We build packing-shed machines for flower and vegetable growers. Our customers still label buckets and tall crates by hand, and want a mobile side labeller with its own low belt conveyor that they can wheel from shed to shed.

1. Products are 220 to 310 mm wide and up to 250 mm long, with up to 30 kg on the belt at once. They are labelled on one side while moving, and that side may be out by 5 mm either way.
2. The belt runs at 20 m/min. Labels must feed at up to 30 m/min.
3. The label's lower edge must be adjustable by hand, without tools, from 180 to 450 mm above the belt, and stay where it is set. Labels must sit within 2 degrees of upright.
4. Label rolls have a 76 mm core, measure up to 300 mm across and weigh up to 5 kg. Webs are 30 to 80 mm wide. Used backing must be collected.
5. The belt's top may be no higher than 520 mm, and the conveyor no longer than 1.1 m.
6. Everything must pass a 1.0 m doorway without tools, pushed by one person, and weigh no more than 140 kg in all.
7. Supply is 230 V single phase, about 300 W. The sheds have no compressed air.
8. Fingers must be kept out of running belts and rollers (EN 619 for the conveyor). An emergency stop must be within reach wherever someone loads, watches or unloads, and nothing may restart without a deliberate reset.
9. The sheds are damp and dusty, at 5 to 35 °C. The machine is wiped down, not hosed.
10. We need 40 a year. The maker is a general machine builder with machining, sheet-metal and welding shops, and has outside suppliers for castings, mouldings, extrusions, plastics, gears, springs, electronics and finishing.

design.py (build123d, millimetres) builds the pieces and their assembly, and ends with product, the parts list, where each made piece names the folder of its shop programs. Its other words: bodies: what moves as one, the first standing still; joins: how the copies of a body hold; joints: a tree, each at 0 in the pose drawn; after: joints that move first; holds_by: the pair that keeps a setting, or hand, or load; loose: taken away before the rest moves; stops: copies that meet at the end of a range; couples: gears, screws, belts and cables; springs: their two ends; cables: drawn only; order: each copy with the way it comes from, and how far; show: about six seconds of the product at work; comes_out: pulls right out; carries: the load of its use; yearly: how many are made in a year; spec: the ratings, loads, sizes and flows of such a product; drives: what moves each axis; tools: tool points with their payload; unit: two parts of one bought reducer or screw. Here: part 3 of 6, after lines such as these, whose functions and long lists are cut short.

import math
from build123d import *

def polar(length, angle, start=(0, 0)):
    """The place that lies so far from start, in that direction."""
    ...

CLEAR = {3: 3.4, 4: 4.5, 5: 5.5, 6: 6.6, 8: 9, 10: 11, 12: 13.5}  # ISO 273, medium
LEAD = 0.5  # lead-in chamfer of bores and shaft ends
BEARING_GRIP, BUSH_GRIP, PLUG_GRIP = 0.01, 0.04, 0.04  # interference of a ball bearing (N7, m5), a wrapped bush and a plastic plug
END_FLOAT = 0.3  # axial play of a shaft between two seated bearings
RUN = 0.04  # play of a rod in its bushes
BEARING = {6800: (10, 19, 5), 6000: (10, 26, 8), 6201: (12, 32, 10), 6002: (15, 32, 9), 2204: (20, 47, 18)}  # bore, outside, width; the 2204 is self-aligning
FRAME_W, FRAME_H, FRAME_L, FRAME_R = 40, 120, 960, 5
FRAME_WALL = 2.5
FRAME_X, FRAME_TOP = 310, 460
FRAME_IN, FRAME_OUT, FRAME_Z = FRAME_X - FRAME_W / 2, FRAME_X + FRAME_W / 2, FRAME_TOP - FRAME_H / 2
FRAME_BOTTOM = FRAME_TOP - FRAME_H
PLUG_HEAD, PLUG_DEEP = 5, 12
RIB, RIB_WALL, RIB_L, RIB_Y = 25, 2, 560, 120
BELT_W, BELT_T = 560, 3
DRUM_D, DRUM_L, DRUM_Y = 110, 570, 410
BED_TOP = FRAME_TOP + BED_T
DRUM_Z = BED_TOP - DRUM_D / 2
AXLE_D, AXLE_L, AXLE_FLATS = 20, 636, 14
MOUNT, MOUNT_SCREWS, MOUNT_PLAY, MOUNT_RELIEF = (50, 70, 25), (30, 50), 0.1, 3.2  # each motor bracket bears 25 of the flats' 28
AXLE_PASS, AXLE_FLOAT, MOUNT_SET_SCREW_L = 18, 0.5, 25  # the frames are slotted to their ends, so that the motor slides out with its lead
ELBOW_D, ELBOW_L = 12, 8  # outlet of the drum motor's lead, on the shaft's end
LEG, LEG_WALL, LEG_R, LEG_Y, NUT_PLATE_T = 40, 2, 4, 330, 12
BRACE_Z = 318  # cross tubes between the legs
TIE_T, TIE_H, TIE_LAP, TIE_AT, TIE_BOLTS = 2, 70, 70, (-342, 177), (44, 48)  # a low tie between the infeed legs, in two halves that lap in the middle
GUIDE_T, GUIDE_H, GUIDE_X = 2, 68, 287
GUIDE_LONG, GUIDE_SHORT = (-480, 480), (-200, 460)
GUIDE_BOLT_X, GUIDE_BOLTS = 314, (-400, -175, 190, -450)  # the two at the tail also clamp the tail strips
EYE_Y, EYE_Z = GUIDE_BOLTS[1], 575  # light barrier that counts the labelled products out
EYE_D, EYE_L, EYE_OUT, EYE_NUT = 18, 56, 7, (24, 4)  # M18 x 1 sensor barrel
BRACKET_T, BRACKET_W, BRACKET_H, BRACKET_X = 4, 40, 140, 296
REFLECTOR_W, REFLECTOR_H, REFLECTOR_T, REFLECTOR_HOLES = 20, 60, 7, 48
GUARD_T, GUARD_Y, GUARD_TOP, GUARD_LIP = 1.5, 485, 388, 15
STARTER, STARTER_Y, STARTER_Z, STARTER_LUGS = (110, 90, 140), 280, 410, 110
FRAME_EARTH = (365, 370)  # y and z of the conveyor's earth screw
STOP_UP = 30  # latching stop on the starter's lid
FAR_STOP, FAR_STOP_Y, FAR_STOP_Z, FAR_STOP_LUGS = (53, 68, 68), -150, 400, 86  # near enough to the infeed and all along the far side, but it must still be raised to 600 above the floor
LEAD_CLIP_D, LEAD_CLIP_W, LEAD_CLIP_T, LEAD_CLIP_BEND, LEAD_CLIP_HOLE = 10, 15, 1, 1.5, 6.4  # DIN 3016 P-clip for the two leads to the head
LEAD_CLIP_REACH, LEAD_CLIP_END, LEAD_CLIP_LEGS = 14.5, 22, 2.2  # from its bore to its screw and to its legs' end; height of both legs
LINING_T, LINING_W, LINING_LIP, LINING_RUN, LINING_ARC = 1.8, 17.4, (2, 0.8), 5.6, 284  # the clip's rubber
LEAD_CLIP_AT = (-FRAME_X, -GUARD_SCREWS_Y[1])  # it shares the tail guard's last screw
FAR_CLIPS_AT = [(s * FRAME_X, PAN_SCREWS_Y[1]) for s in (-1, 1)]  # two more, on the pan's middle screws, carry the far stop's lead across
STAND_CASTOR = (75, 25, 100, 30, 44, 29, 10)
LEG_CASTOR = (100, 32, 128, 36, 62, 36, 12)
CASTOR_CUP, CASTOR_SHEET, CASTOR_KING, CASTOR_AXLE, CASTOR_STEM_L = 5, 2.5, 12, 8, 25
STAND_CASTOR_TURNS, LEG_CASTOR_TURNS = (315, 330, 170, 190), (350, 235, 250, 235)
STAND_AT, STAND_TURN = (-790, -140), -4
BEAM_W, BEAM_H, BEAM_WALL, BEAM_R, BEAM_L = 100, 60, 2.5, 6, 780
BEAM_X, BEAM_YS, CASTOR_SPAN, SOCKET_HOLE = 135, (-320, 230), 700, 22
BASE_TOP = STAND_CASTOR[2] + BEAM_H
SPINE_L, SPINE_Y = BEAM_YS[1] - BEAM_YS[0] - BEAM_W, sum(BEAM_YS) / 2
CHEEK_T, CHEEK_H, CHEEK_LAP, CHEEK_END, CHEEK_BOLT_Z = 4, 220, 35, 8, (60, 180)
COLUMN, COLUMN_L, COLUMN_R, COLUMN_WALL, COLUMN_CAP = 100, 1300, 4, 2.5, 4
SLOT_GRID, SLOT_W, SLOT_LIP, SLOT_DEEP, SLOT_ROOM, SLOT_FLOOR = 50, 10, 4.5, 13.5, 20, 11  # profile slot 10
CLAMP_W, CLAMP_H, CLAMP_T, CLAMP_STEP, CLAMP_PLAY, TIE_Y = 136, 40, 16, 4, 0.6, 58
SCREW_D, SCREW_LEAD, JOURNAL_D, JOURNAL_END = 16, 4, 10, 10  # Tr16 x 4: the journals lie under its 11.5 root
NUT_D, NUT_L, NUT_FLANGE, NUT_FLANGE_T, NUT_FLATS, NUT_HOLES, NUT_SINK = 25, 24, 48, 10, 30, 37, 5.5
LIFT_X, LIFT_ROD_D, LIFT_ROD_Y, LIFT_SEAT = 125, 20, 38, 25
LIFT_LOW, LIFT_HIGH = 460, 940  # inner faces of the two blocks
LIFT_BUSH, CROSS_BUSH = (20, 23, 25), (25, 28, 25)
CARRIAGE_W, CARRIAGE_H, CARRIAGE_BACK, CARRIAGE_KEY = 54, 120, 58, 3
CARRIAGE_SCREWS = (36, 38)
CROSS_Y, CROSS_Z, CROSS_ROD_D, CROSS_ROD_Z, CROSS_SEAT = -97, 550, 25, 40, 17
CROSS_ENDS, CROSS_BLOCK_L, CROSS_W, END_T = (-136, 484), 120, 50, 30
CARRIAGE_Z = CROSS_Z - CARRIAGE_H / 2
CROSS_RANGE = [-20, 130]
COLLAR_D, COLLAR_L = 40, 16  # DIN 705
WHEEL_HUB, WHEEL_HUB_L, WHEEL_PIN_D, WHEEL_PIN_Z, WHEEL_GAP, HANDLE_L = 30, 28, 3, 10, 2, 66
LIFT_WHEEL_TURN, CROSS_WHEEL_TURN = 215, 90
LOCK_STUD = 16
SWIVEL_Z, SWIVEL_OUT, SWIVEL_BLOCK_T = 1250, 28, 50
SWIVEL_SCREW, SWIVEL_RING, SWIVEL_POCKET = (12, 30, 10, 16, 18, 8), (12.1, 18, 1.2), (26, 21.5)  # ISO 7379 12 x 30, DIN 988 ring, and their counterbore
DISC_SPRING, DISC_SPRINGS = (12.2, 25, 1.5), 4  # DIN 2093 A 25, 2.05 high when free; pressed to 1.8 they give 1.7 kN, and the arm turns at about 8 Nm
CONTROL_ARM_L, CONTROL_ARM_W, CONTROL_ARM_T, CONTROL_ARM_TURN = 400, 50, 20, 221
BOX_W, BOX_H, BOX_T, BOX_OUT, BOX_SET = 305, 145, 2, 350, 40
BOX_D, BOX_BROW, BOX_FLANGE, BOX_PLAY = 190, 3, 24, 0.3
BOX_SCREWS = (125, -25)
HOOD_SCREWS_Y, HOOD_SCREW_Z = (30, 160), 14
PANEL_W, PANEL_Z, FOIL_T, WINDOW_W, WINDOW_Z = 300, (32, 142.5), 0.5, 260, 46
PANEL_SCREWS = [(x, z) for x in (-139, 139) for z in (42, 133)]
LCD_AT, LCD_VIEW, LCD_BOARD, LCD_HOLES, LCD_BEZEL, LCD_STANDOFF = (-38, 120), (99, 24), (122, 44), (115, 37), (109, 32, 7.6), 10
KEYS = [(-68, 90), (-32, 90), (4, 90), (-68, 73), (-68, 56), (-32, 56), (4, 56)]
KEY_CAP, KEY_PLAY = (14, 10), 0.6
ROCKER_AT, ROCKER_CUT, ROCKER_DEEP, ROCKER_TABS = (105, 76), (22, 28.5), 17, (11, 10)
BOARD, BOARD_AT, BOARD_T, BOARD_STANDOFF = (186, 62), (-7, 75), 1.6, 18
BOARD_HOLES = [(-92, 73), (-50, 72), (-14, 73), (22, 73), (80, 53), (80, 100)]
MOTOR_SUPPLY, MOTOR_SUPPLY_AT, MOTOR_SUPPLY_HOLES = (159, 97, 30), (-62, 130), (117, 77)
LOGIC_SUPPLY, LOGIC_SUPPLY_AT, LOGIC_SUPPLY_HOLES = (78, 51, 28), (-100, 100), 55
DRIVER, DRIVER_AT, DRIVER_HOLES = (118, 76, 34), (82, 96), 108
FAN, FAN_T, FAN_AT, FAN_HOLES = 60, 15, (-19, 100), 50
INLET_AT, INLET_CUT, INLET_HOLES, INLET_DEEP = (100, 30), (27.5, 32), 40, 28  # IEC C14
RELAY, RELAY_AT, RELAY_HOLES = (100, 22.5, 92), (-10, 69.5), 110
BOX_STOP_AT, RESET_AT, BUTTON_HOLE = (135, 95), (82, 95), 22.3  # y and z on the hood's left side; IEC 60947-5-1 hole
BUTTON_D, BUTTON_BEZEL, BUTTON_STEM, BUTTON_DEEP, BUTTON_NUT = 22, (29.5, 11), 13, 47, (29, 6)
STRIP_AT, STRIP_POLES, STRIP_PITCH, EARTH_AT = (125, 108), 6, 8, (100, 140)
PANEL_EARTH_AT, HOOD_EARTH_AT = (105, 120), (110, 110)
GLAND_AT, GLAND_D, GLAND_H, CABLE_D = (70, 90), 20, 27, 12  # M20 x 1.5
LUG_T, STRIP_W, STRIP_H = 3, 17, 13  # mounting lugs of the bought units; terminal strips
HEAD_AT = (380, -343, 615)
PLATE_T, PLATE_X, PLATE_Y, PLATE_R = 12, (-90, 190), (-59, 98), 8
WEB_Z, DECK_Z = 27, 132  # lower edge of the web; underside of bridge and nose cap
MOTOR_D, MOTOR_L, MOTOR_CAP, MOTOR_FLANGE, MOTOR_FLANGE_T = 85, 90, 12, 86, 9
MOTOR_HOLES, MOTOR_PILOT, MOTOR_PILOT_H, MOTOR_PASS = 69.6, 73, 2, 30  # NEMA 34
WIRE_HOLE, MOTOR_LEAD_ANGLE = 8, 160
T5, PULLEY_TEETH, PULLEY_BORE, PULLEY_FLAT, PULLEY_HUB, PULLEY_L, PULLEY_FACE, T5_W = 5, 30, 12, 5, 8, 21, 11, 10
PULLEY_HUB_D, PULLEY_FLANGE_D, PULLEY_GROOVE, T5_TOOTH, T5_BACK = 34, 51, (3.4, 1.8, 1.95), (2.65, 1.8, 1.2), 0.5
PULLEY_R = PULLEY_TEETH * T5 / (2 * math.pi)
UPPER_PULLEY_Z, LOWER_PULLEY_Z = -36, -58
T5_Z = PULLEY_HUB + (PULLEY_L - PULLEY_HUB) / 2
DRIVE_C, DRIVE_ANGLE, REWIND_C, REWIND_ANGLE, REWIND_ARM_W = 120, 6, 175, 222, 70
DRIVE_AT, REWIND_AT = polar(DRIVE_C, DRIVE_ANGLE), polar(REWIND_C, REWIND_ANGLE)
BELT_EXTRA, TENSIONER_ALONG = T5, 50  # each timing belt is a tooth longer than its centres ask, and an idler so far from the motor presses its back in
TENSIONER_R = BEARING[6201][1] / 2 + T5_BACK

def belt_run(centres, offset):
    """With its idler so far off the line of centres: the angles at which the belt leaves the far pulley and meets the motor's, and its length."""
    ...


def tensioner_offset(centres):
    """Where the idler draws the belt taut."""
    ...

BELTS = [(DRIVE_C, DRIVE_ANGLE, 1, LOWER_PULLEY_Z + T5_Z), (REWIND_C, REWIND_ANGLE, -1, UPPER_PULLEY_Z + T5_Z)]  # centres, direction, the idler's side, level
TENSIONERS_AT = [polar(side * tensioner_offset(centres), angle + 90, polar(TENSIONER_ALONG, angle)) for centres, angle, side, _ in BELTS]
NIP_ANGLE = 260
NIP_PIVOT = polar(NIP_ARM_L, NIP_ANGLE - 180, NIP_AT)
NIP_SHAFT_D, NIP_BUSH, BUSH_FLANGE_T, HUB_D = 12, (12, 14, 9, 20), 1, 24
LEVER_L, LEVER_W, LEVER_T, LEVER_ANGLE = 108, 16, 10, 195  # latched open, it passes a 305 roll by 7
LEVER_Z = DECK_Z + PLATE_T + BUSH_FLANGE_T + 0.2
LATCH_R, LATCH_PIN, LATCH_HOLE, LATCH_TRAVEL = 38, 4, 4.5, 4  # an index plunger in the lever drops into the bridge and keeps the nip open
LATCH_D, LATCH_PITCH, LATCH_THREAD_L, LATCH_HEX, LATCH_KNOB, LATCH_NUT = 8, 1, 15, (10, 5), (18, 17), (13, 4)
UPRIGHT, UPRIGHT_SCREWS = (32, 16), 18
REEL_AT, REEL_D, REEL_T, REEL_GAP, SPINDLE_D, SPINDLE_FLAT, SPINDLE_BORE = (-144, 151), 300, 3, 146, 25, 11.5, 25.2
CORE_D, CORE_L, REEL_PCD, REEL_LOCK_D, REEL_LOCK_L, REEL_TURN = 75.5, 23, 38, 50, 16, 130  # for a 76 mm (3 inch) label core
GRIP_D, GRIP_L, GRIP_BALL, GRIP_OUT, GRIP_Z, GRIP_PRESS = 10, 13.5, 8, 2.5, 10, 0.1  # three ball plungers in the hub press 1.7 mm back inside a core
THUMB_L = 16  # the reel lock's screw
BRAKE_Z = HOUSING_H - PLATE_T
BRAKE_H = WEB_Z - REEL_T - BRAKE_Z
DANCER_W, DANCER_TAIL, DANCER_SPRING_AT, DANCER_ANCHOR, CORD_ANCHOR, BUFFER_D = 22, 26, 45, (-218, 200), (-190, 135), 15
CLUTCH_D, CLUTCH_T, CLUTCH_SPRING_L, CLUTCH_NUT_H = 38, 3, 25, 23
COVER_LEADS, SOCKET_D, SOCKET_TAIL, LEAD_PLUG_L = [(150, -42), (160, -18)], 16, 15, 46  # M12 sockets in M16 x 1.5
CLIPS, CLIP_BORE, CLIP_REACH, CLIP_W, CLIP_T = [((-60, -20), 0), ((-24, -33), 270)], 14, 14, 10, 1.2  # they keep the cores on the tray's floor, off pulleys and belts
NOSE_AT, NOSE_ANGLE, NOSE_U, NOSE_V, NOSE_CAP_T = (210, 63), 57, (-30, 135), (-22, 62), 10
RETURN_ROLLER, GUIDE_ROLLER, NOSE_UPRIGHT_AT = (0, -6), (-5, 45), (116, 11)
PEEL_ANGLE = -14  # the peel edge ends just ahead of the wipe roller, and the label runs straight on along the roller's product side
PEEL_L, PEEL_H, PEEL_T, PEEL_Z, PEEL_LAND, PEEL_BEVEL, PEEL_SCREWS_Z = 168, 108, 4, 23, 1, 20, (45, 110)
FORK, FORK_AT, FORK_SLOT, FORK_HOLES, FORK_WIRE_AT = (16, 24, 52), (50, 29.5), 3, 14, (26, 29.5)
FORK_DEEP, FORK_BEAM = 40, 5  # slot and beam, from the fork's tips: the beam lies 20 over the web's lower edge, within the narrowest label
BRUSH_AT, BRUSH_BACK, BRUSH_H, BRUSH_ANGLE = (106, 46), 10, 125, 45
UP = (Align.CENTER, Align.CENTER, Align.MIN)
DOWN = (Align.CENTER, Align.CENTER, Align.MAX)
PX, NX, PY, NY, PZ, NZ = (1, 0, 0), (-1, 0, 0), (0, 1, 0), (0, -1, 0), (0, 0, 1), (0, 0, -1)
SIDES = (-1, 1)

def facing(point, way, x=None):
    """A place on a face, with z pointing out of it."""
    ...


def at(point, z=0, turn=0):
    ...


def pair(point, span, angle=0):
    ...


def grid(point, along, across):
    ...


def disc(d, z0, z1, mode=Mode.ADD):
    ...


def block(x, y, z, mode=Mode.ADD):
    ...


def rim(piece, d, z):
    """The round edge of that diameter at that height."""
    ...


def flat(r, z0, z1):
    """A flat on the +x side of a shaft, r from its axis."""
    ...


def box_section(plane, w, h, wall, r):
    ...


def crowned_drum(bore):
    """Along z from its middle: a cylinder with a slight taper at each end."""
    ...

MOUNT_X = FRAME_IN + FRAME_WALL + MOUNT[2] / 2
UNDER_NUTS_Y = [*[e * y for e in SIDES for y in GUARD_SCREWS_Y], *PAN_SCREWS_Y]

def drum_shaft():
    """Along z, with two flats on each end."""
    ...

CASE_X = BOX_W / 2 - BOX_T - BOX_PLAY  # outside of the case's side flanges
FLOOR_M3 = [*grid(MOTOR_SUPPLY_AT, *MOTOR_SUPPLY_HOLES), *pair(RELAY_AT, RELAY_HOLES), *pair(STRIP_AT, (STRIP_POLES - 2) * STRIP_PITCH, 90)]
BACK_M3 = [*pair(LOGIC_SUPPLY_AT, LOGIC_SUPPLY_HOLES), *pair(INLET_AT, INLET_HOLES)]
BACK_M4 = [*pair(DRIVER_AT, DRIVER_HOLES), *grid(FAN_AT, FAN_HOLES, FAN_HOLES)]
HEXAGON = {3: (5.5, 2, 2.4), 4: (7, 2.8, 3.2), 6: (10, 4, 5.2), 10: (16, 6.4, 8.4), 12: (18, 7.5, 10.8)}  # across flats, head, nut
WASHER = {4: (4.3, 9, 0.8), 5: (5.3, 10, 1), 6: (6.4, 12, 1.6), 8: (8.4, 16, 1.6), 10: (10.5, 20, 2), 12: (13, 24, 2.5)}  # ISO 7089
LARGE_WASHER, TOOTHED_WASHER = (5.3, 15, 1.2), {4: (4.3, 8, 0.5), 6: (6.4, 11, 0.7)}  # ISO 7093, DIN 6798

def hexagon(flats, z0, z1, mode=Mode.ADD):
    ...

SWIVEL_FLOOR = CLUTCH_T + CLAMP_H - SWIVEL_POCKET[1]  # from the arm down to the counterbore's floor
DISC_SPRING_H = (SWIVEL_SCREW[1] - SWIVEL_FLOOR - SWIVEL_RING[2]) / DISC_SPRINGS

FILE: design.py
def make_latch_pin():
    """Pin and knob. While the nip is shut, the pin rides on the bridge."""
    knob, high = LATCH_KNOB
    under = LATCH_THREAD_L + LATCH_HEX[1] + 0.3
    with BuildPart() as pin:
        disc(LATCH_PIN, -LATCH_TRAVEL, under)
        disc(LATCH_PIN + 1.4, LATCH_PIN, LATCH_PIN + 2)
        with Locations((0, 0, under)):
            Cone(0.3 * knob, knob / 2, 0.6 * high, align=UP)
        disc(knob, under + 0.6 * high, under + high)
        fillet(rim(pin, knob, under + high), 0.3 * high)
        chamfer(rim(pin, LATCH_PIN, -LATCH_TRAVEL), 0.3)
    return pin.part


def make_latch_nut():
    with BuildPart() as body:
        hexagon(LATCH_NUT[0], 0, LATCH_NUT[1])
        Hole(LATCH_D / 2)
    return body.part


def make_core_grip():
    """A smooth ball plunger; its ball is drawn in one with the body."""
    with BuildPart() as plunger:
        disc(GRIP_D + GRIP_PRESS, -GRIP_L, 0)
        chamfer(rim(plunger, GRIP_D + GRIP_PRESS, -GRIP_L), LEAD)
        with Locations((0, 0, GRIP_OUT - GRIP_BALL / 2)):
            Sphere(GRIP_BALL / 2)
    return plunger.part


def make_thumb_screw():
    with BuildPart() as screw:
        disc(5, -THUMB_L, 0)
        disc(13, 0, 7)
        fillet(rim(screw, 13, 7), 1.5)
    return screw.part


def make_slot_nut():
    with BuildPart() as body:
        block((-14, 8), (-7.5, 7.5), (-7.5, 0))
        chamfer(body.edges().filter_by(Axis.X).group_by(Axis.Z)[0], 2.5)
        block((-14, 8), (-4.85, 4.85), (0, 1.8))
        Hole(8 / 2)
    return body.part


def make_stop_collar():
    with BuildPart() as collar:
        disc(COLLAR_D, -COLLAR_L / 2, COLLAR_L / 2)
        Hole(CROSS_ROD_D / 2)
        with Locations(facing((COLLAR_D / 2, 0, 0), PX)):
            Hole(8 / 2, COLLAR_D / 2)
    return collar.part


def make_buffer():
    with BuildPart() as buffer:
        disc(4, -10, 0)
        disc(BUFFER_D, 0, BUFFER_D)
    return buffer.part


# ================= Bought units: castors, caps and slides =================
def castor_head(size):
    head, stem = size[4], size[6]
    under = -CASTOR_CUP - CASTOR_SHEET - 0.4
    with BuildPart() as cup:
        disc(head, -CASTOR_CUP, 0)
        fillet(rim(cup, head, 0), CASTOR_CUP / 2)
        disc(CASTOR_KING, under, 0)
        disc(CASTOR_KING + 5, under - 2, under)  # the king pin's riveted end
        disc(stem, 0, CASTOR_STEM_L)
        chamfer(rim(cup, stem, CASTOR_STEM_L), 1)
    return cup.part


def castor_fork(size, brake):
    wheel, _, high, trail, head, hub, _ = size
    top, axle, t = -CASTOR_CUP - 0.2, wheel / 2 - high, CASTOR_SHEET
    with BuildPart() as fork:
        with BuildSketch(Plane.XY.offset(top)):
            Circle(head / 2)
            Rectangle(0.7 * head, hub + 2 * t)
            Circle(CASTOR_KING / 2 + 0.1, mode=Mode.SUBTRACT)
        extrude(amount=-t)
        for s in SIDES:  # the legs trail back to the axle
            with BuildSketch(Plane.XZ.offset(s * (hub + t) / 2)):
                with BuildLine():
                    Polyline((trail - 9, axle - 5), (-0.35 * head, top - t), (-0.35 * head, top), (0.35 * head, top), (trail + 10, axle + 2))
                    ThreePointArc((trail + 10, axle + 2), (trail + 3, axle - 10), (trail - 9, axle - 5))
                make_face()
            extrude(amount=t / 2, both=True)
        if brake:  # the pedal lies over the wheel
            with BuildSketch(Plane.XZ):
                with Locations((trail, axle)):
                    Circle(wheel / 2 + 2 + t)
                    Circle(wheel / 2 + 2, mode=Mode.SUBTRACT)
                    with Locations((0, wheel / 2)):
                        Rectangle(0.54 * wheel, 0.3 * wheel, mode=Mode.INTERSECT)
                    with Locations((wheel / 4, 0.42 * wheel + 1.5)):
                        Rectangle(wheel / 4 + 12, 3, align=(Align.MIN, Align.MIN))
            extrude(amount=hub / 2, both=True)
        with Locations(facing((trail, 0, axle), PY)):
            Cylinder(CASTOR_AXLE / 2, hub)
            with Locations(*[(0, 0, s * (hub / 2 + t)) for s in SIDES]):
                Cylinder(0.85 * CASTOR_AXLE, 2 * t)
    return fork.part


def castor_wheel(size):
    wheel, tread, _, _, _, hub, _ = size
    with BuildPart() as tyre:
        disc(wheel, -tread / 2, tread / 2)
        fillet(tyre.edges().filter_by(GeomType.CIRCLE), tread / 5)
        for s in SIDES:
            disc(0.74 * wheel, s * tread / 4, s * tread / 2, Mode.SUBTRACT)
        disc(2.3 * CASTOR_AXLE, 0.2 - hub / 2, hub / 2 - 0.2)
        Hole(CASTOR_AXLE / 2 + 0.1)
    return tyre.part


def tube_plug(w, h, r, inside, head):
    """inside: width, height and corner radius of the hollow that it grips."""
    with BuildPart() as plug:
        with BuildSketch():
            RectangleRounded(w, h, r)
        extrude(amount=head)
        fillet(plug.faces().sort_by(Axis.Z)[-1].edges(), 0.4 * head)
        extrude(box_section(Plane.XY, inside[0] + PLUG_GRIP, inside[1] + PLUG_GRIP, 2, inside[2]), -PLUG_DEEP)
    return plug.part


def make_frame_plug():
    return tube_plug(FRAME_W, FRAME_H, FRAME_R, (FRAME_W - 2 * FRAME_WALL, FRAME_H - 2 * FRAME_WALL, FRAME_R), PLUG_HEAD)


def make_beam_plug():
    return tube_plug(BEAM_W, BEAM_H, BEAM_R, (BEAM_W - 2 * BEAM_WALL, BEAM_H - 2 * BEAM_WALL, BEAM_R - BEAM_WALL), PLUG_HEAD)


def make_column_cap():
    core = COLUMN - 2 * (SLOT_DEEP + COLUMN_WALL)
    return tube_plug(COLUMN, COLUMN, COLUMN_R, (core, core, 6), COLUMN_CAP)


def lead_screw(length, end):
    """Its thread lies between two 6000; the long journal passes the end block, which is end thick, and takes the handwheel."""
    with BuildPart() as screw:
        disc(SCREW_D, -length, -END_FLOAT)
        disc(JOURNAL_D + BEARING_GRIP, -length - JOURNAL_END, JOURNAL_END)
        disc(JOURNAL_D, 0, end + WHEEL_GAP + WHEEL_HUB_L)
        with Locations(facing((0, 0, end + WHEEL_GAP + WHEEL_PIN_Z), PY)):
            Hole(WHEEL_PIN_D / 2)
    return screw.part


def make_spindle_nut():
    with BuildPart() as body:
        with BuildSketch():
            Circle(NUT_FLANGE / 2)
            Rectangle(NUT_FLANGE, NUT_FLATS, mode=Mode.INTERSECT)
        extrude(amount=NUT_FLANGE_T)
        disc(NUT_D, -NUT_L, 0)
        with Locations((0, 0, NUT_FLANGE_T)):
            CounterSinkHole(SCREW_D / 2 + 0.05, SCREW_D / 2 + 1.5, counter_sink_angle=90)
        with Locations(*[at(p, NUT_FLANGE_T) for p in pair((0, 0), NUT_HOLES)]):
            CounterBoreHole(CLEAR[5] / 2, 4.5, NUT_SINK)
    return body.part


def handwheel(size):
    outside, ring, handle = size
    radius, level = (outside - ring) / 2, WHEEL_HUB_L - 2
    with BuildPart() as wheel:
        disc(WHEEL_HUB, 0, WHEEL_HUB_L)
        with Locations((0, 0, level)):
            Torus(radius, ring / 2, rotation=(0, 0, 60))
        with BuildSketch(Plane.XY.offset(level - 6)):
            with PolarLocations(radius / 2, 3):
                Rectangle(radius, 14)
        extrude(amount=7)
        with Locations((radius, 0, level)):
            Cone(handle / 2 - 2.5, handle / 2, HANDLE_L + ring / 2, align=UP)
        fillet(wheel.edges().sort_by(Axis.Z)[-1], 5)
        Hole(JOURNAL_D / 2)
        with Locations(facing((0, 0, WHEEL_PIN_Z), PY)):
            Hole(WHEEL_PIN_D / 2)
    return wheel.part


def make_clamping_lever():
    with BuildPart() as lever:
        disc(6, -LOCK_STUD, 0)
        disc(10, 0, 4)
        disc(13, 4, 24)
        with BuildSketch(Plane.XZ):
            Polygon((0, 13), (45, 28), (45, 33), (0, 23), align=None)
        extrude(amount=4, both=True)
    return lever.part


# ================= Bought units: drives =================
def make_drum_shell():
    return crowned_drum(AXLE_D + 0.1)


def make_drum_stator():
    with BuildPart() as stator:
        drum_shaft()
        for s in SIDES:
            disc(AXLE_D + 12, s * (DRUM_L / 2 + 0.2), s * (FRAME_IN - AXLE_FLOAT))
        disc(ELBOW_D, -AXLE_L / 2 - ELBOW_L, -AXLE_L / 2)
    return stator.part


def make_conveyor_belt():
    # stretched 0.35 % as it stands; it is drawn flat over the drums' crown
    with BuildPart() as belt:
        with BuildSketch(Plane.YZ):
            SlotCenterToCenter(2 * DRUM_Y, DRUM_D + 2 * BELT_T)
            SlotCenterToCenter(2 * DRUM_Y, DRUM_D, mode=Mode.SUBTRACT)
        extrude(amount=BELT_W / 2, both=True)
    return belt.part


def make_stepper_flange():
    with BuildPart() as shield:
        with BuildSketch():
            RectangleRounded(MOTOR_FLANGE, MOTOR_FLANGE, 6)
            with Locations(*grid((0, 0), MOTOR_HOLES, MOTOR_HOLES)):
                Circle(CLEAR[5] / 2, mode=Mode.SUBTRACT)
        extrude(amount=MOTOR_FLANGE_T)
        disc(MOTOR_PILOT - RUN, -MOTOR_PILOT_H, 0)
        Hole(PULLEY_BORE / 2 + 0.05)
    return shield.part


def make_stepper_stator():
    with BuildPart() as stator:
        disc(MOTOR_D, MOTOR_FLANGE_T, MOTOR_L - MOTOR_CAP)
        disc(PULLEY_BORE + 0.1, 0, MOTOR_L - 2 * MOTOR_CAP + 0.1, Mode.SUBTRACT)
    return stator.part


def make_stepper_cap():
    with BuildPart() as cap:
        disc(MOTOR_D, MOTOR_L - MOTOR_CAP, MOTOR_L)
        fillet(rim(cap, MOTOR_D, MOTOR_L), 3)
    return cap.part


def make_stepper_rotor():
    with BuildPart() as rotor:
        disc(PULLEY_BORE, LOWER_PULLEY_Z, MOTOR_L - 2 * MOTOR_CAP)
        flat(PULLEY_FLAT, LOWER_PULLEY_Z, UPPER_PULLEY_Z + PULLEY_L)
    return rotor.part


def make_pulley():
    mouth, floor, deep = PULLEY_GROOVE
    tip = PULLEY_R - T5_BACK
    with BuildPart() as pulley:
        disc(PULLEY_HUB_D, 0, PULLEY_HUB)
        for z in (PULLEY_HUB, T5_Z + PULLEY_FACE / 2):
            disc(PULLEY_FLANGE_D, z, z + (PULLEY_L - PULLEY_HUB - PULLEY_FACE) / 2)
        with BuildSketch(Plane.XY.offset(T5_Z)):
            Circle(tip)
            with PolarLocations(tip, PULLEY_TEETH):
                Polygon((0, mouth / 2), (-deep, floor / 2), (-deep, -floor / 2), (0, -mouth / 2), align=None, mode=Mode.SUBTRACT)
        extrude(amount=PULLEY_FACE / 2, both=True)
        Hole(PULLEY_BORE / 2)
        with Locations(facing((PULLEY_HUB_D / 2, 0, PULLEY_HUB / 2), PX)):
            Hole(5 / 2, PULLEY_HUB_D / 2)
    return pulley.part


def belt_line(centres, out=0):
    """A timing belt's pitch line, or one so far outside it: along its straight run, round the far pulley, under the idler and round the motor's pulley."""
    offset = tensioner_offset(centres)
    (leave, meet, _), idler, far = belt_run(centres, offset), (TENSIONER_ALONG, offset), (centres, 0)
    big, small = PULLEY_R + out, TENSIONER_R - out
    with BuildLine():
        return [Line((0, -big), (centres, -big)), CenterArc(far, big, -90, 90 + leave), Line(polar(big, leave, far), polar(-small, leave, idler)),
                CenterArc(idler, small, leave + 180, meet - leave), Line(polar(-small, meet, idler), polar(big, meet)), CenterArc((0, 0), big, meet, 270 - meet)]


def timing_belt(centres):
    """T5, round two equal pulleys at x = 0 and x = centres, with its idler on the +y side."""
    root, crest, high = T5_TOOTH
    teeth, along = [], T5 / 2
    for piece in belt_line(centres):
        while along < piece.length:
            place, way = piece @ (along / piece.length), piece % (along / piece.length)
            teeth.append(at((place.X, place.Y), turn=math.degrees(math.atan2(-way.X, way.Y))) * Pos(-T5_BACK, 0))
            along += T5
        along -= piece.length
    back, land = [Wire([piece.edge() for piece in belt_line(centres, s * T5_BACK)]) for s in (1, -1)]
    with BuildPart() as belt:
        with BuildSketch():
            add(Face(back, [land]))
            with Locations(*teeth):
                Polygon((0.2, root / 2), (-high, crest / 2), (-high, -crest / 2), (0.2, -root / 2), align=None)
        extrude(amount=T5_W / 2, both=True)
    return belt.part

# ================= Bought units: electrics =================
def lugged(size, holes, m):
    """A case with a lug at each end."""
    block((-size[0] / 2, size[0] / 2), (-size[1] / 2, size[1] / 2), (0, size[2]))
    with BuildSketch() as lugs:
        SlotCenterToCenter(holes, 3 * m)
        with Locations(*pair((0, 0), holes)):
            Circle(CLEAR[m] / 2, mode=Mode.SUBTRACT)
    extrude(lugs.sketch, LUG_T)


def inlet_socket(face):
    """IEC C14: the well and its three pins."""
    with Locations((0, 5, face)):
        Box(24, 16, 17, align=DOWN, mode=Mode.SUBTRACT)
    with Locations(*[(x, y, face - 17) for x, y in ((-7, 3), (7, 3), (0, 7))]):
        Box(2, 4, 14, align=UP)


def make_starter():
    deep, wide, high = STARTER
    with BuildPart() as starter:
        lugged((wide, high, deep), STARTER_LUGS, 6)
        fillet(starter.edges().filter_by(Axis.Z).filter_by(lambda e: e.length > deep / 2), 6)
        extrude(box_section(Plane.XY.offset(0.7 * deep), wide + 1, high + 1, 1.5, 6.5), 1, mode=Mode.SUBTRACT)  # seam of the lid
        with Locations(*[at(p, deep) for p in pair((0, -0.25 * high), 36)]):  # start and stop
            Cylinder(11, 5, align=UP)
        with Locations((0, STOP_UP, deep)):
            Cylinder(14, 8, align=UP)
        with Locations(facing((0, -high / 2, deep / 2), NY, PX)):
            inlet_socket(0)
        with Locations((0, DRUM_Z - STARTER_Z, 0)):  # bushing that lines the frame's hole for the motor lead
            Cylinder(GLAND_D / 2 - 0.3, 2 * FRAME_WALL, align=DOWN)
            Cylinder(WIRE_HOLE / 2, 2 * FRAME_WALL, align=DOWN, mode=Mode.SUBTRACT)
    return starter.part


def make_far_stop():
    deep, wide, high = FAR_STOP
    with BuildPart() as station:
        lugged((wide, high, deep), FAR_STOP_LUGS, 6)
        fillet(station.edges().filter_by(Axis.Z).filter_by(lambda e: e.length > deep / 2), 6)
        with Locations((0, 0, deep)):
            Cylinder(14, 8, align=UP)
    return station.part


def make_stop_button():
    with BuildPart() as button:
        disc(22, 8, 18)
        disc(40, 18, 30)
        fillet(rim(button, 40, 30), 6)
    return button.part


def make_button_body():
    """A 22 mm operator; z = 0 is the panel's face."""
    with BuildPart() as body:
        disc(BUTTON_BEZEL[0], 0, BUTTON_BEZEL[1])
        fillet(rim(body, BUTTON_BEZEL[0], BUTTON_BEZEL[1]), 1.2)
        disc(BUTTON_D, -BUTTON_STEM, 0)
    return body.part


def make_button_nut():
    with BuildPart() as ring:
        disc(BUTTON_NUT[0], 0, BUTTON_NUT[1])
        Hole(BUTTON_D / 2)
        with PolarLocations(BUTTON_NUT[0] / 2, 12):
            Hole(1.4)
    return ring.part


def contact_blocks(count):
    """They clip on the operator's end."""
    with BuildPart() as blocks:
        with Locations((0, 0, -BUTTON_STEM)):
            Box(BUTTON_BEZEL[0], BUTTON_BEZEL[0], 6, align=DOWN)
            with GridLocations(10, 0, count, 1):
                Box(9.7, 38, BUTTON_DEEP - BUTTON_STEM, align=DOWN)
    return blocks.part


def make_box_stop_head():
    with BuildPart() as head:
        disc(18, BUTTON_BEZEL[1], 20)
        disc(40, 20, 39)
        fillet(rim(head, 40, 39), 9)
    return head.part


def make_reset_cap():
    with BuildPart() as cap:
        disc(BUTTON_D, BUTTON_BEZEL[1], BUTTON_BEZEL[1] + 2)
        fillet(rim(cap, BUTTON_D, BUTTON_BEZEL[1] + 2), 0.8)
    return cap.part


def make_product_sensor():
    with BuildPart() as sensor:
        disc(EYE_D, EYE_OUT - EYE_L, EYE_OUT)
    return sensor.part


def make_sensor_nut():
    with BuildPart() as body:
        hexagon(EYE_NUT[0], 0, EYE_NUT[1])
        Hole(EYE_D / 2)
    return body.part


def make_reflector():
    with BuildPart() as reflector:
        with BuildSketch():
            RectangleRounded(REFLECTOR_H, REFLECTOR_W, 4)
            with Locations(*pair((0, 0), REFLECTOR_HOLES)):
                Circle(CLEAR[3] / 2, mode=Mode.SUBTRACT)
        extrude(amount=REFLECTOR_T)
    return reflector.part


def make_gap_sensor():
    with BuildPart() as fork:
        Box(*FORK, align=UP)
        block((-FORK[0], FORK[0]), (-FORK_SLOT / 2, FORK_SLOT / 2), (FORK[2] - FORK_DEEP, FORK[2]), Mode.SUBTRACT)
        with Locations(*[facing((*p, 0), NZ) for p in pair((0, 0), FORK_HOLES, 90)]):
            Hole(4 / 2, 10)
    return fork.part


def make_brush():
    across = polar(1, PEEL_ANGLE + 90)
    off_plate = sum((b - u) * n for b, u, n in zip(BRUSH_AT, NOSE_UPRIGHT_AT, across)) - UPRIGHT[1] / 2 - PEEL_T
    reach = off_plate / math.sin(math.radians(BRUSH_ANGLE)) - 1.05  # turned on its screw, it presses on the web; drawn just touching
    with BuildPart() as brush:
        Box(BRUSH_BACK, BRUSH_BACK, BRUSH_H, align=UP)
        with BuildSketch(Plane.XY.offset(WEB_Z)):  # bristles
            Polygon((0, -2.5), (reach, -1), (reach, 1), (0, 2.5), align=None)
        extrude(amount=BRUSH_H - WEB_Z)
        with Locations(facing((0, 0, 0), NZ)):
            Hole(4 / 2, 10)
    return brush.part


def power_supply(size, holes):
    long, wide, high = size
    with BuildPart() as supply:
        Box(long, wide, high, align=UP)
        block((long / 2 - 15, long / 2), (-wide / 2, wide / 2), (high / 2, high), Mode.SUBTRACT)  # terminals
        with BuildSketch(Plane.XY.offset(high)):  # vents
            with Locations((-8, 0)), GridLocations(9, 0, (long - 25) // 9, 1):
                Rectangle(4, wide - 16)
        extrude(amount=-1, mode=Mode.SUBTRACT)
        with Locations(*[facing((*p, 0), NZ) for p in holes]):
            Hole(3 / 2, 4)
    return supply.part


def make_stepper_driver():
    with BuildPart() as driver:
        lugged((DRIVER_HOLES - 12, *DRIVER[1:]), DRIVER_HOLES, 4)
        block((-DRIVER_HOLES / 2 + 6, DRIVER_HOLES / 2 - 6), (-DRIVER[1] / 2, 10 - DRIVER[1] / 2), (DRIVER[2] - 12, DRIVER[2]), Mode.SUBTRACT)  # terminals
    return driver.part


def make_stop_relay():
    with BuildPart() as relay:
        lugged(RELAY, RELAY_HOLES, 3)
        for s in SIDES:  # terminals
            block((s * (RELAY[0] / 2 - 16), s * RELAY[0] / 2), (-RELAY[1], RELAY[1]), (RELAY[2] - 20, RELAY[2]), Mode.SUBTRACT)
    return relay.part


def terminal_strip(poles):
    with BuildPart() as strip:
        Box(poles * STRIP_PITCH, STRIP_W, LUG_T, align=UP)
        with GridLocations(STRIP_PITCH, 0, poles, 1):
            Box(STRIP_PITCH - 2, STRIP_W, STRIP_H, align=UP)
        with Locations(*[at(p, STRIP_H) for p in pair((0, 0), (poles - 2) * STRIP_PITCH)]):
            CounterBoreHole(CLEAR[3] / 2, 3.3, STRIP_H - LUG_T)
    return strip.part


def make_fan():
    with BuildPart() as fan:
        with BuildSketch():
            RectangleRounded(FAN, FAN, 4)
            Circle(FAN / 2 - 1.5, mode=Mode.SUBTRACT)
            Circle(FAN / 5)
            with PolarLocations(FAN / 4, 4):
                Rectangle(FAN / 2 - 1, 3)
            with Locations(*grid((0, 0), FAN_HOLES, FAN_HOLES)):
                Circle(CLEAR[4] / 2, mode=Mode.SUBTRACT)
        extrude(amount=FAN_T)
    return fan.part


def make_mains_inlet():
    with BuildPart() as inlet:
        with BuildSketch():
            RectangleRounded(31, 36, 3)
            SlotCenterToCenter(INLET_HOLES, 10)
            with Locations(*pair((0, 0), INLET_HOLES)):
                Circle(CLEAR[3] / 2, mode=Mode.SUBTRACT)
        extrude(amount=LUG_T)
        with BuildSketch():
            RectangleRounded(INLET_CUT[0] - 0.4, INLET_CUT[1] - 0.4, 2)
        extrude(amount=-INLET_DEEP)
        inlet_socket(LUG_T)
        block((-12, 12), (-14, -6), (LUG_T, LUG_T + 1))  # fuse drawer
    return inlet.part


def make_display():
    with BuildPart() as display:
        Box(*LCD_BOARD, BOARD_T, align=DOWN)
        Box(*LCD_BEZEL, align=UP)
        with Locations(*grid((0, 0), *LCD_HOLES)):
            Hole(3.5 / 2)
    return display.part


def make_key():
    top = BOARD_STANDOFF + FOIL_T + 1
    with BuildPart() as key:
        Box(12, 12, 7, align=UP)
        disc(6, 0, top)
        with BuildSketch(Plane.XY.offset(top)):
            RectangleRounded(*KEY_CAP, 2)
        extrude(amount=-6)
    return key.part


def make_switch_housing():
    with BuildPart() as housing:
        Box(ROCKER_CUT[0] + 3, ROCKER_CUT[1] + 2.5, 2.2, align=UP)
        with BuildSketch():
            RectangleRounded(ROCKER_CUT[0] + PLUG_GRIP, ROCKER_CUT[1] + PLUG_GRIP, 0.4)
        extrude(amount=-ROCKER_DEEP)
        block((-10, 10), (-12.5, 12.5), (-3, 2.2), Mode.SUBTRACT)
        with Locations(*[at(p, -ROCKER_DEEP) for p in grid((0, 0), *ROCKER_TABS)]):
            Box(6.3, 0.8, 9, align=DOWN)
    return housing.part


def make_switch_rocker():
    with BuildPart() as rocker:
        with BuildSketch(Plane.YZ):
            Polygon((-12.5, -3), (12.5, -3), (12.5, 6), (0, 3.5), (-12.5, 2.8), align=None)
        extrude(amount=10, both=True)
    return rocker.part


def make_gland():
    with BuildPart() as gland:
        disc(GLAND_D, -8, 0)
        hexagon(25, 0, 6.5)
        disc(23, 6.5, GLAND_H)
        fillet(rim(gland, 23, GLAND_H), 4)
        hexagon(25, 11, 19)
        Hole(CABLE_D / 2)
    return gland.part


def make_gland_nut():
    with BuildPart() as body:
        hexagon(26, 0, 6)
        Hole(GLAND_D / 2)
    return body.part


def make_lead_socket():
    """M12; the plug comes from +z."""
    with BuildPart() as socket:
        disc(SOCKET_D, -SOCKET_TAIL, 0)
        disc(20, 0, 4)
        disc(12, -5, 4, Mode.SUBTRACT)
        disc(8.4, -5, 3.5)
    return socket.part


def make_socket_nut():
    with BuildPart() as body:
        hexagon(19, 0, 3)
        Hole(SOCKET_D / 2)
    return body.part


def make_lead_plug():
    with BuildPart() as plug:
        disc(12, -4, 4)
        disc(15, 4, 14)
        with Locations((0, 0, 14)):
            Cone(7, 4.5, LEAD_PLUG_L - 14, align=UP)
        disc(8.6, -4, 4, Mode.SUBTRACT)
    return plug.part


def make_cable_clip():
    """A P-clip; its screw lies at the origin."""
    r = CLIP_BORE / 2 + CLIP_T
    with BuildPart() as clip:
        with BuildSketch(Plane.XZ):
            with Locations((-CLIP_W / 2, 0)):
                Rectangle(CLIP_W / 2 + CLIP_REACH, 2 * CLIP_T, align=(Align.MIN, Align.MIN))
            with Locations((CLIP_REACH, r)):
                Circle(r)
                Circle(CLIP_BORE / 2, mode=Mode.SUBTRACT)
        extrude(amount=CLIP_W / 2, both=True)
        Hole(CLEAR[4] / 2)
    return clip.part


LEAD_CLIP_Z = LEAD_CLIP_D / 2 + LINING_T + LEAD_CLIP_T


def make_lead_clip_band():
    """Drawn closed: the leads run along y, and the screw lies toward +x."""
    t = LEAD_CLIP_T
    loop, bend, upper = LEAD_CLIP_Z - t / 2, LEAD_CLIP_BEND + t / 2, LEAD_CLIP_LEGS - t / 2
    fall = math.degrees(math.asin((LEAD_CLIP_Z - upper - bend) / (loop + bend)))
    knee = polar(loop + bend, -fall, (0, LEAD_CLIP_Z))
    with BuildPart() as band:
        with BuildLine(Plane.XZ) as path:
            Line((LEAD_CLIP_END, t / 2), (0, t / 2))
            CenterArc((0, LEAD_CLIP_Z), loop, -90, -270 - fall)
            CenterArc(knee, bend, 180 - fall, 90 + fall)
            Line((knee[0], upper), (LEAD_CLIP_END, upper))
        with BuildSketch(Plane(origin=(LEAD_CLIP_END, 0, t / 2), x_dir=PY, z_dir=NX)):
            Rectangle(LEAD_CLIP_W, t)
        sweep(path=path.line)
        with Locations((LEAD_CLIP_REACH, 0)):
            Hole(LEAD_CLIP_HOLE / 2)
        fillet(band.edges().filter_by(Axis.Z).group_by(Axis.X)[-1], 0.4 * LEAD_CLIP_W)
    return band.part


def make_lead_clip_lining():
    """A rubber channel whose lips grip the band's edges."""
    lip_w, lip_t = LINING_LIP
    with BuildPart() as lining:
        with BuildSketch(Plane.YZ) as channel:
            with Locations((0, (LEAD_CLIP_T + LINING_T - lip_t) / 2)):
                Rectangle(LINING_W, LEAD_CLIP_T + LINING_T + lip_t)
            with Locations((0, LEAD_CLIP_T / 2)):
                Rectangle(LEAD_CLIP_W + 0.1, LEAD_CLIP_T + 0.1, mode=Mode.SUBTRACT)
            Rectangle(LEAD_CLIP_W - 2 * lip_w, 2 * lip_t, mode=Mode.SUBTRACT)
        extrude(amount=LINING_RUN)
        revolve(channel.sketch, axis=Axis((0, 0, LEAD_CLIP_Z), PY), revolution_arc=LINING_ARC)
        split(bisect_by=Plane.XY)  # the screw presses the lips flat
    return lining.part


# ================= Where each copy sits =================
FLIP = Rot(180, 0, 0)


def raised(places, z):
    return [p * Pos(0, 0, z) for p in places]


def radial(place, r, z):
    """On the +x side of a round piece, pointing outward."""
    return place * facing((r, 0, z), PX)


def castor_places(name, seats, turns, size):
    forks = [seat * Rot(0, 0, turn) for seat, turn in zip(seats, turns)]
    return {f"{name} head": seats, f"{name} fork": forks, f"{name} wheel": [f * facing((size[3], 0, size[0] / 2 - size[2]), PY) for f in forks]}


def bearing_places(name, places):
    return {f"{name} inner": places, f"{name} outer": places}


# ---- Conveyor ----
CORNERS = [(s, e) for e in SIDES for s in SIDES]
TAIL, DRUM = [facing((0, e * DRUM_Y, DRUM_Z), PX, PZ) for e in SIDES]
TAIL_ENDS = [facing((s * DRUM_L / 2, -DRUM_Y, DRUM_Z), (s, 0, 0)) for s in SIDES]
TAKE_UPS = [facing((s * FRAME_X, -FRAME_L / 2, FRAME_Z), NY, PX) for s in SIDES]
BRACE_BOLTS = [facing((s * FRAME_OUT, e * LEG_Y, BRACE_Z), (s, 0, 0)) for s, e in CORNERS]
LEG_FEET = [Pos(s * FRAME_X, e * LEG_Y, LEG_CASTOR[2]) for s, e in CORNERS]
BED_BOLTS = [Pos(s * GUIDE_BOLT_X, y, BED_TOP + GUIDE_T * (ends[0] < y < ends[1]) + BRACKET_T * (y == EYE_Y))
             for s, ends in zip(SIDES, (GUIDE_SHORT, GUIDE_LONG)) for y in GUIDE_BOLTS]
EYE, MIRROR = [facing((s * BRACKET_X, EYE_Y, EYE_Z), (-s, 0, 0), PZ) for s in SIDES]
MIRROR_HOLES = [MIRROR * at(p) for p in pair((0, 0), REFLECTOR_HOLES)]
STARTER_BACK = facing((-FRAME_OUT, STARTER_Y, STARTER_Z), NX, NY)
GUARD_NUTS = [facing((s * FRAME_X, y, FRAME_BOTTOM), NZ) for y in UNDER_NUTS_Y for s in SIDES]
GUARD_SEATS = [p * Pos(0, 0, GUARD_T + LEAD_CLIP_LEGS * any(math.dist((p.position.X, p.position.Y), c) < 1 for c in (LEAD_CLIP_AT, *FAR_CLIPS_AT)))
               for p in GUARD_NUTS]
LEAD_CLIP = facing((*LEAD_CLIP_AT, FRAME_BOTTOM - GUARD_T), NZ, PX) * Pos(-LEAD_CLIP_REACH, 0)
FAR_CLIPS = [facing((*c, FRAME_BOTTOM - GUARD_T), NZ, NY) * Pos(-LEAD_CLIP_REACH, 0) for c in FAR_CLIPS_AT]
MOTOR_BRACKETS = [facing((s * MOUNT_X, DRUM_Y, DRUM_Z), PX, PY) for s in SIDES]
LEG_TIES = [facing((0, *TIE_AT), (0, -s, 0), (s, 0, 0)) for s in SIDES]
TIE_HOLES = grid((0, 0), *TIE_BOLTS)
FAR_STOP_BACK = facing((FRAME_OUT, FAR_STOP_Y, FAR_STOP_Z), PX, PY)
STARTER_NUTS = [STARTER_BACK * at(p) for p in pair((0, 0), STARTER_LUGS)] + [FAR_STOP_BACK * at(p) for p in pair((0, 0), FAR_STOP_LUGS)]  # the far stop takes the same screws
EARTH_POINT = facing((-FRAME_OUT, *FRAME_EARTH), NX)
CONVEYOR_PLACES = {
    "Near frame": [Pos(-FRAME_X, 0, FRAME_Z)],
    "Far frame": [Pos(FRAME_X, 0, FRAME_Z)],
    "Leg": [foot * at((0, 0), NUT_PLATE_T, 90 - 90 * s) for foot, (s, _) in zip(LEG_FEET, CORNERS)],
    "Rivet nut": [Pos(s * GUIDE_BOLT_X, y, FRAME_TOP) for s in SIDES for y in GUIDE_BOLTS] + GUARD_NUTS + STARTER_NUTS + [EARTH_POINT],
    "Leg sleeve": raised(BRACE_BOLTS, -LEG),
    "Nut plate": LEG_FEET + [facing((s * (FRAME_IN - NUT_PLATE_T), e * LEG_Y, BRACE_Z), (s, 0, 0), PY) for s, e in CORNERS],
    "Cross tube": [Pos(0, e * LEG_Y, BRACE_Z) for e in SIDES],
    "Leg tie": LEG_TIES,
    "Leg tie screw": [LEG_TIES[1] * at(p, TIE_T) for p in TIE_HOLES],
    "Leg tie nut": [LEG_TIES[0] * at(p, TIE_T) for p in TIE_HOLES],
    "Brace washer": BRACE_BOLTS,
    "Brace bolt": raised(BRACE_BOLTS, WASHER[12][2]),
    **castor_places("Leg castor", LEG_FEET, LEG_CASTOR_TURNS, LEG_CASTOR),
    "Slider bed": [Pos(0, 0, FRAME_TOP)],
    "Tail strip": [Pos(0, 0, BED_TOP) * Rot(0, 180, 0), Pos(0, 0, FRAME_TOP)],
    "Bed rib": [Pos(0, e * RIB_Y, FRAME_TOP - RIB / 2) for e in SIDES],
    "Long guide": [Pos(GUIDE_BOLT_X, 0, BED_TOP)],
    "Short guide": [Pos(-GUIDE_BOLT_X, 0, BED_TOP)],
    "Eye bracket": [at((s * GUIDE_BOLT_X, EYE_Y), BED_TOP + GUIDE_T, 90 - 90 * s) for s in SIDES],
    "Guide washer": BED_BOLTS,
    "Guide bolt": raised(BED_BOLTS, WASHER[6][2]),
    "End guard": [facing((0, e * (GUARD_Y - GUARD_T), FRAME_BOTTOM), (0, e, 0), (-e, 0, 0)) for e in SIDES],
    "Under pan": [Pos(0, 0, FRAME_BOTTOM - GUARD_T)],
    "Lead clip band": [LEAD_CLIP, *FAR_CLIPS],
    "Lead clip lining": [LEAD_CLIP, *FAR_CLIPS],
    "Guard washer": GUARD_SEATS,
    "Guard screw": raised(GUARD_SEATS, WASHER[6][2]),
    "Tail tube": [TAIL],
    "Tail hub": TAIL_ENDS,
    **bearing_places("Tail bearing", raised(TAIL_ENDS, -BEARING[2204][2])),
    "Tail shaft": [TAIL],
    "Drum spacer": TAIL_ENDS,
    "Take-up block": TAKE_UPS,
    "Take-up screw": [p * Pos(0, DRUM_Z - FRAME_Z, PLUG_HEAD - 8.5) for p in TAKE_UPS],
    "Motor bracket": MOTOR_BRACKETS,
    "Motor bracket screw": [facing((s * FRAME_IN, y, z), (-s, 0, 0)) for s in SIDES for y, z in grid((DRUM_Y, DRUM_Z), *MOUNT_SCREWS)],
    "Motor set screw": [p * facing((0, -AXLE_FLATS / 2 - MOUNT_SET_SCREW_L, 0), NY) for p in MOTOR_BRACKETS],
    "Drum motor stator": [DRUM],
    "Drum motor shell": [DRUM],
    "Frame plug": [facing((s * FRAME_X, FRAME_L / 2, FRAME_Z), PY, PX) for s in SIDES],
    "Conveyor belt": [Pos(0, 0, DRUM_Z)],
    "Product sensor": [EYE],
    "Sensor nut": [EYE, EYE * Pos(0, 0, -BRACKET_T) * FLIP],
    "Reflector": [MIRROR],
    "Reflector screw": raised(MIRROR_HOLES, REFLECTOR_T),
    "Reflector nut": [p * Pos(0, 0, -BRACKET_T) * FLIP for p in MIRROR_HOLES],
    "Starter": [STARTER_BACK],
    "Stop button": [STARTER_BACK * Pos(0, STOP_UP, STARTER[0])],
    "Far stop": [FAR_STOP_BACK],
    "Far stop button": [FAR_STOP_BACK * Pos(0, 0, FAR_STOP[0])],
    "Starter screw": raised(STARTER_NUTS, LUG_T),
    "Frame earth washer": [EARTH_POINT],
    "Frame earth screw": raised([EARTH_POINT], TOOTHED_WASHER[6][2]),
}

# ---- Stand and lift ----
STAND = at(STAND_AT, 0, STAND_TURN)
BASE_Z = BASE_TOP - BEAM_H / 2
BEAM_FEET = [STAND * Pos(BEAM_X + s * CASTOR_SPAN / 2, y, STAND_CASTOR[2]) for y in BEAM_YS for s in SIDES]
CHEEK_BOLTS = [STAND * facing((s * COLUMN / 2, e * SLOT_GRID / 2, BASE_TOP + z), (s, 0, 0), PZ) for z in CHEEK_BOLT_Z for s, e in CORNERS]
LIFT_ENDS = [STAND * Pos(LIFT_X, 0, LIFT_LOW) * FLIP, STAND * Pos(LIFT_X, 0, LIFT_HIGH)]
CLAMPS = [STAND * at((-COLUMN / 2, 0), z, 180) for z in (LIFT_LOW - CLAMP_H, LIFT_HIGH)] + [STAND * at((0, COLUMN / 2), SWIVEL_Z - CLUTCH_T - CLAMP_H, 90)]
LIFT_WHEEL = LIFT_ENDS[1] * Rot(0, 0, LIFT_WHEEL_TURN)
ARM = STAND * at((0, -COLUMN / 2 - SWIVEL_OUT), SWIVEL_Z, CONTROL_ARM_TURN)
CARRIAGE = STAND * Pos(LIFT_X, 0, CARRIAGE_Z)
CROSS = STAND * Pos(LIFT_X, CROSS_Y, CROSS_Z)
SPINDLE_NUTS = [CARRIAGE * FLIP, CROSS * facing((CROSS_BLOCK_L / 2, 0, 0), PX, PY)]
STAND_PLACES = {
    "Base spine": [STAND * Pos(0, SPINE_Y, BASE_Z)],
    "Base beam": [STAND * Pos(BEAM_X, y, BASE_Z) for y in BEAM_YS],
    "Foot cheek": [STAND * facing((x, 0, BASE_TOP), PX, PY) for x in (-BEAM_W / 2 - CHEEK_T, BEAM_W / 2)],
    "Beam plug": [STAND * facing((BEAM_X + s * BEAM_L / 2, y, BASE_Z), (s, 0, 0), PY) for y in BEAM_YS for s in SIDES],
    **castor_places("Stand castor", BEAM_FEET[:2], STAND_CASTOR_TURNS[:2], STAND_CASTOR),
    **castor_places("Brake castor", BEAM_FEET[2:], STAND_CASTOR_TURNS[2:], STAND_CASTOR),
    "Castor washer": raised(BEAM_FEET, BEAM_WALL),
    "Castor nut": raised(BEAM_FEET, BEAM_WALL + WASHER[10][2]),
    "Column": [STAND * Pos(0, 0, BASE_TOP)],
    "Column cap": [STAND * Pos(0, 0, BASE_TOP + COLUMN_L)],
    "Slot nut": raised(CHEEK_BOLTS, -SLOT_LIP),
    "Cheek washer": raised(CHEEK_BOLTS, CHEEK_T),
    "Cheek screw": raised(CHEEK_BOLTS, CHEEK_T + WASHER[8][2]),
    "Lift block": LIFT_ENDS,
    "Clamp bar": CLAMPS,
    "Tie bolt": [p * facing((CLAMP_T - 8.5, s * TIE_Y, CLAMP_H / 2), PX) for p in CLAMPS for s in SIDES],
    **bearing_places("Lift bearing", LIFT_ENDS),
    "Lift rod": [STAND * Pos(LIFT_X, s * LIFT_ROD_Y, LIFT_LOW - LIFT_SEAT) for s in SIDES],
    "Lift rod screw": [p * Pos(0, s * LIFT_ROD_Y, CLAMP_H - 8.5) for p in LIFT_ENDS for s in SIDES],
    "Lift spindle": [LIFT_WHEEL],
    "Lift handwheel": raised([LIFT_WHEEL], CLAMP_H + WHEEL_GAP),
    "Lift wheel pin": [LIFT_WHEEL * facing((0, 0, CLAMP_H + WHEEL_GAP + WHEEL_PIN_Z), PY)],
    "Swivel block": [STAND * at((0, -COLUMN / 2), SWIVEL_Z - CLUTCH_T - CLAMP_H, -90)],
    "Control arm": [ARM],
    "Swivel disc": raised([ARM], -CLUTCH_T),
    "Swivel washer": raised([ARM], -SWIVEL_FLOOR - SWIVEL_RING[2]),
    "Swivel spring": [ARM * Pos(0, 0, (2 * (k // 2) + 1) * DISC_SPRING_H - SWIVEL_SCREW[1]) * Rot(180 * (1 - k % 2), 0, 0) for k in range(DISC_SPRINGS)],
    "Swivel screw": [ARM * FLIP],
}
CARRIAGE_PLACES = {
    "Lift carriage": [CARRIAGE],
    "Lift bush": [CARRIAGE * facing((0, s * LIFT_ROD_Y, CARRIAGE_H / 2 + e * (CARRIAGE_H / 2 - LIFT_BUSH[2])), (0, 0, e)) for s, e in CORNERS],
    "Lift nut": SPINDLE_NUTS[:1],
    "Cross nut": SPINDLE_NUTS[1:],
    "Nut screw": [n * at(p, NUT_FLANGE_T - NUT_SINK) for n in SPINDLE_NUTS for p in pair((0, 0), NUT_HOLES)],
    "Cross block": [CROSS],
    "Cross bush": [CROSS * facing((e * (CROSS_BLOCK_L / 2 - CROSS_BUSH[2]), 0, s * CROSS_ROD_Z), (e, 0, 0)) for s, e in CORNERS],
    "Cross block screw": [CROSS * facing((x, 6.5 - CROSS_W / 2, z), NY) for x, z in grid((0, 0), *CARRIAGE_SCREWS)],
    "Clamping lever": [CARRIAGE * facing((0, LIFT_ROD_Y + (LIFT_ROD_D - RUN) / 2 + LOCK_STUD, CARRIAGE_H / 2), PY, PX),
                       CROSS * facing((0, (RUN - CROSS_ROD_D) / 2 - LOCK_STUD, -CROSS_ROD_Z), NY, NX)],
}

# ---- Control box ----
BOX = ARM * at((BOX_OUT, BOX_SET), CONTROL_ARM_T, 180)
PANEL = BOX * facing((0, 0, 0), NY, PX)
FLOOR = BOX * Pos(0, 0, BOX_T)
BACK = BOX * facing((0, BOX_D - BOX_T, 0), NY, PX)
BOARD_TOP = BOX_T - BOARD_STANDOFF
SIDE_HOLES = [BOX * facing((s * CASE_X, y, HOOD_SCREW_Z), (s, 0, 0)) for s in SIDES for y in HOOD_SCREWS_Y]
RELAY_HOLES_AT, STRIP_HOLES_AT = FLOOR_M3[4:6], FLOOR_M3[6:]
INLET_HOLES_AT = pair(INLET_AT, INLET_HOLES)


def behind(wall, points, t=BOX_T):
    """On the other side of a sheet, pointing away from it."""
    return [wall * at(p, -t) * FLIP for p in points]


HOOD = BOX * Pos(0, 0, BOX_H - BOX_T)
BONDS = behind(PANEL, [PANEL_EARTH_AT], 0) + behind(HOOD, [HOOD_EARTH_AT], 0)  # the earth points inside panel and hood
BUTTONS = [BOX * facing((-BOX_W / 2, y, z), NX, PY) for y, z in (BOX_STOP_AT, RESET_AT)]
BOX_PLACES = {
    "Case": [BOX],
    "Hood": [HOOD],
    "Clinch nut": behind(PANEL, PANEL_SCREWS) + [p * Pos(0, 0, -BOX_T) * FLIP for p in SIDE_HOLES],
    "Hood screw": raised(SIDE_HOLES, BOX_PLAY + BOX_T),
    "Box screw": [FLOOR * Pos(x, BOX_SET) for x in BOX_SCREWS],
    "Front panel": [PANEL],
    "Front foil": raised([PANEL], BOX_T),
    "Panel screw": [PANEL * at(p, BOX_T + FOIL_T) for p in PANEL_SCREWS],
    "Display standoff": behind(PANEL, grid(LCD_AT, *LCD_HOLES), -BOX_T),
    "Board standoff": behind(PANEL, BOARD_HOLES, -BOX_T),
    "Display": [PANEL * at(LCD_AT, BOX_T - LCD_STANDOFF)],
    "Control board": [PANEL * at(BOARD_AT, BOARD_TOP - BOARD_T)],
    "Board screw": behind(PANEL, grid(LCD_AT, *LCD_HOLES), LCD_STANDOFF - BOX_T + BOARD_T) + behind(PANEL, BOARD_HOLES, BOARD_T - BOARD_TOP),
    "Key": [PANEL * at(p, BOARD_TOP) for p in KEYS],
    "Mains switch housing": [PANEL * at(ROCKER_AT, BOX_T + FOIL_T)],
    "Mains switch rocker": [PANEL * at(ROCKER_AT, BOX_T + FOIL_T)],
    "Motor supply": [FLOOR * at(MOTOR_SUPPLY_AT)],
    "Logic supply": [BACK * at(LOGIC_SUPPLY_AT)],
    "Supply screw": behind(FLOOR, FLOOR_M3[:4]) + behind(BACK, BACK_M3[:2]),
    "Stepper driver": [BACK * at(DRIVER_AT)],
    "Driver screw": behind(BACK, BACK_M4[:2]),
    "Fan": [BACK * at(FAN_AT)],
    "Fan screw": behind(BACK, BACK_M4[2:]),
    "Back nut": [BACK * at(p, LUG_T if i < 2 else FAN_T) for i, p in enumerate(BACK_M4)],
    "Stop relay": [FLOOR * at(RELAY_AT)],
    **{f"Box stop {part}": BUTTONS[:1] for part in ("body", "head", "contacts")},
    **{f"Reset {part}": BUTTONS[1:] for part in ("body", "cap", "contacts")},
    "Button nut": [p * Pos(0, 0, -BOX_T) * FLIP for p in BUTTONS],
    "Mains strip": [FLOOR * at(STRIP_AT, 0, 90)],
    "Mains inlet": [BOX * facing((INLET_AT[0], BOX_D, INLET_AT[1]), PY, NX)],
    "Lug screw": behind(FLOOR, RELAY_HOLES_AT) + [FLOOR * at(p, LUG_T) for p in STRIP_HOLES_AT] + behind(BACK, INLET_HOLES_AT, BOX_T + LUG_T),
    "Lug nut": [FLOOR * at(p, LUG_T) for p in RELAY_HOLES_AT] + behind(FLOOR, STRIP_HOLES_AT) + [BACK * at(p) for p in INLET_HOLES_AT],
    "Earth stud": behind(FLOOR, [EARTH_AT]),
    "Bonding stud": raised(BONDS, -BOX_T),
    "Earth washer": [FLOOR * at(EARTH_AT), *BONDS],
    "Earth nut": raised([FLOOR * at(EARTH_AT, k * HEXAGON[4][2]) for k in range(2)] + BONDS, TOOTHED_WASHER[4][2]),
    "Box gland": behind(FLOOR, [GLAND_AT]),
    "Box gland nut": [FLOOR * at(GLAND_AT)],
}

# ---- Cross slide and head ----
HEAD = STAND * Pos(HEAD_AT)
REEL = HEAD * Pos(0, 0, -PLATE_T)
NOSE = HEAD * at(NOSE_AT, 0, NOSE_ANGLE)
CAP = NOSE * Pos(0, 0, DECK_Z + NOSE_CAP_T)
CROSS_SEATS = [STAND * facing((x, CROSS_Y, CROSS_Z), (s, 0, 0), PZ) for s, x in zip(SIDES, CROSS_ENDS)]
CROSS_WHEEL = CROSS_SEATS[0] * Rot(0, 0, CROSS_WHEEL_TURN)
COLLARS = [CROSS * facing((s * (CROSS_BLOCK_L + COLLAR_L) / 2 - travel, 0, CROSS_ROD_Z), (s, 0, 0), PY) for s, travel in zip(SIDES, CROSS_RANGE[::-1])]
MOTOR, DRIVE, REWIND = [HEAD * at(p, 0, DRIVE_ANGLE) for p in ((0, 0), DRIVE_AT, REWIND_AT)]
PULLEYS = raised([MOTOR, REWIND], UPPER_PULLEY_Z) + raised([MOTOR, DRIVE], LOWER_PULLEY_Z)
TENSIONERS = [HEAD * at(p, level - BEARING[6201][2] / 2, angle) for p, (_, angle, _, level) in zip(TENSIONERS_AT, BELTS)]
NIP = HEAD * at(NIP_PIVOT, BUSH_FLANGE_T, NIP_ANGLE)
LEVER = HEAD * at(NIP_PIVOT, LEVER_Z, LEVER_ANGLE)
LATCH = LEVER * Pos(LATCH_R, 0)
HOUSINGS = [REEL * at(REEL_AT), HEAD * at(REWIND_AT, 0, REWIND_ANGLE - 180)]
UNWIND = HEAD * at(REEL_AT, BRAKE_Z, REEL_TURN)
UPPER_DISC_Z = BRAKE_H + REEL_T + REEL_GAP
CORE_HUB, UPPER_DISC = UNWIND * Pos(0, 0, BRAKE_H + REEL_T), UNWIND * Pos(0, 0, UPPER_DISC_Z)
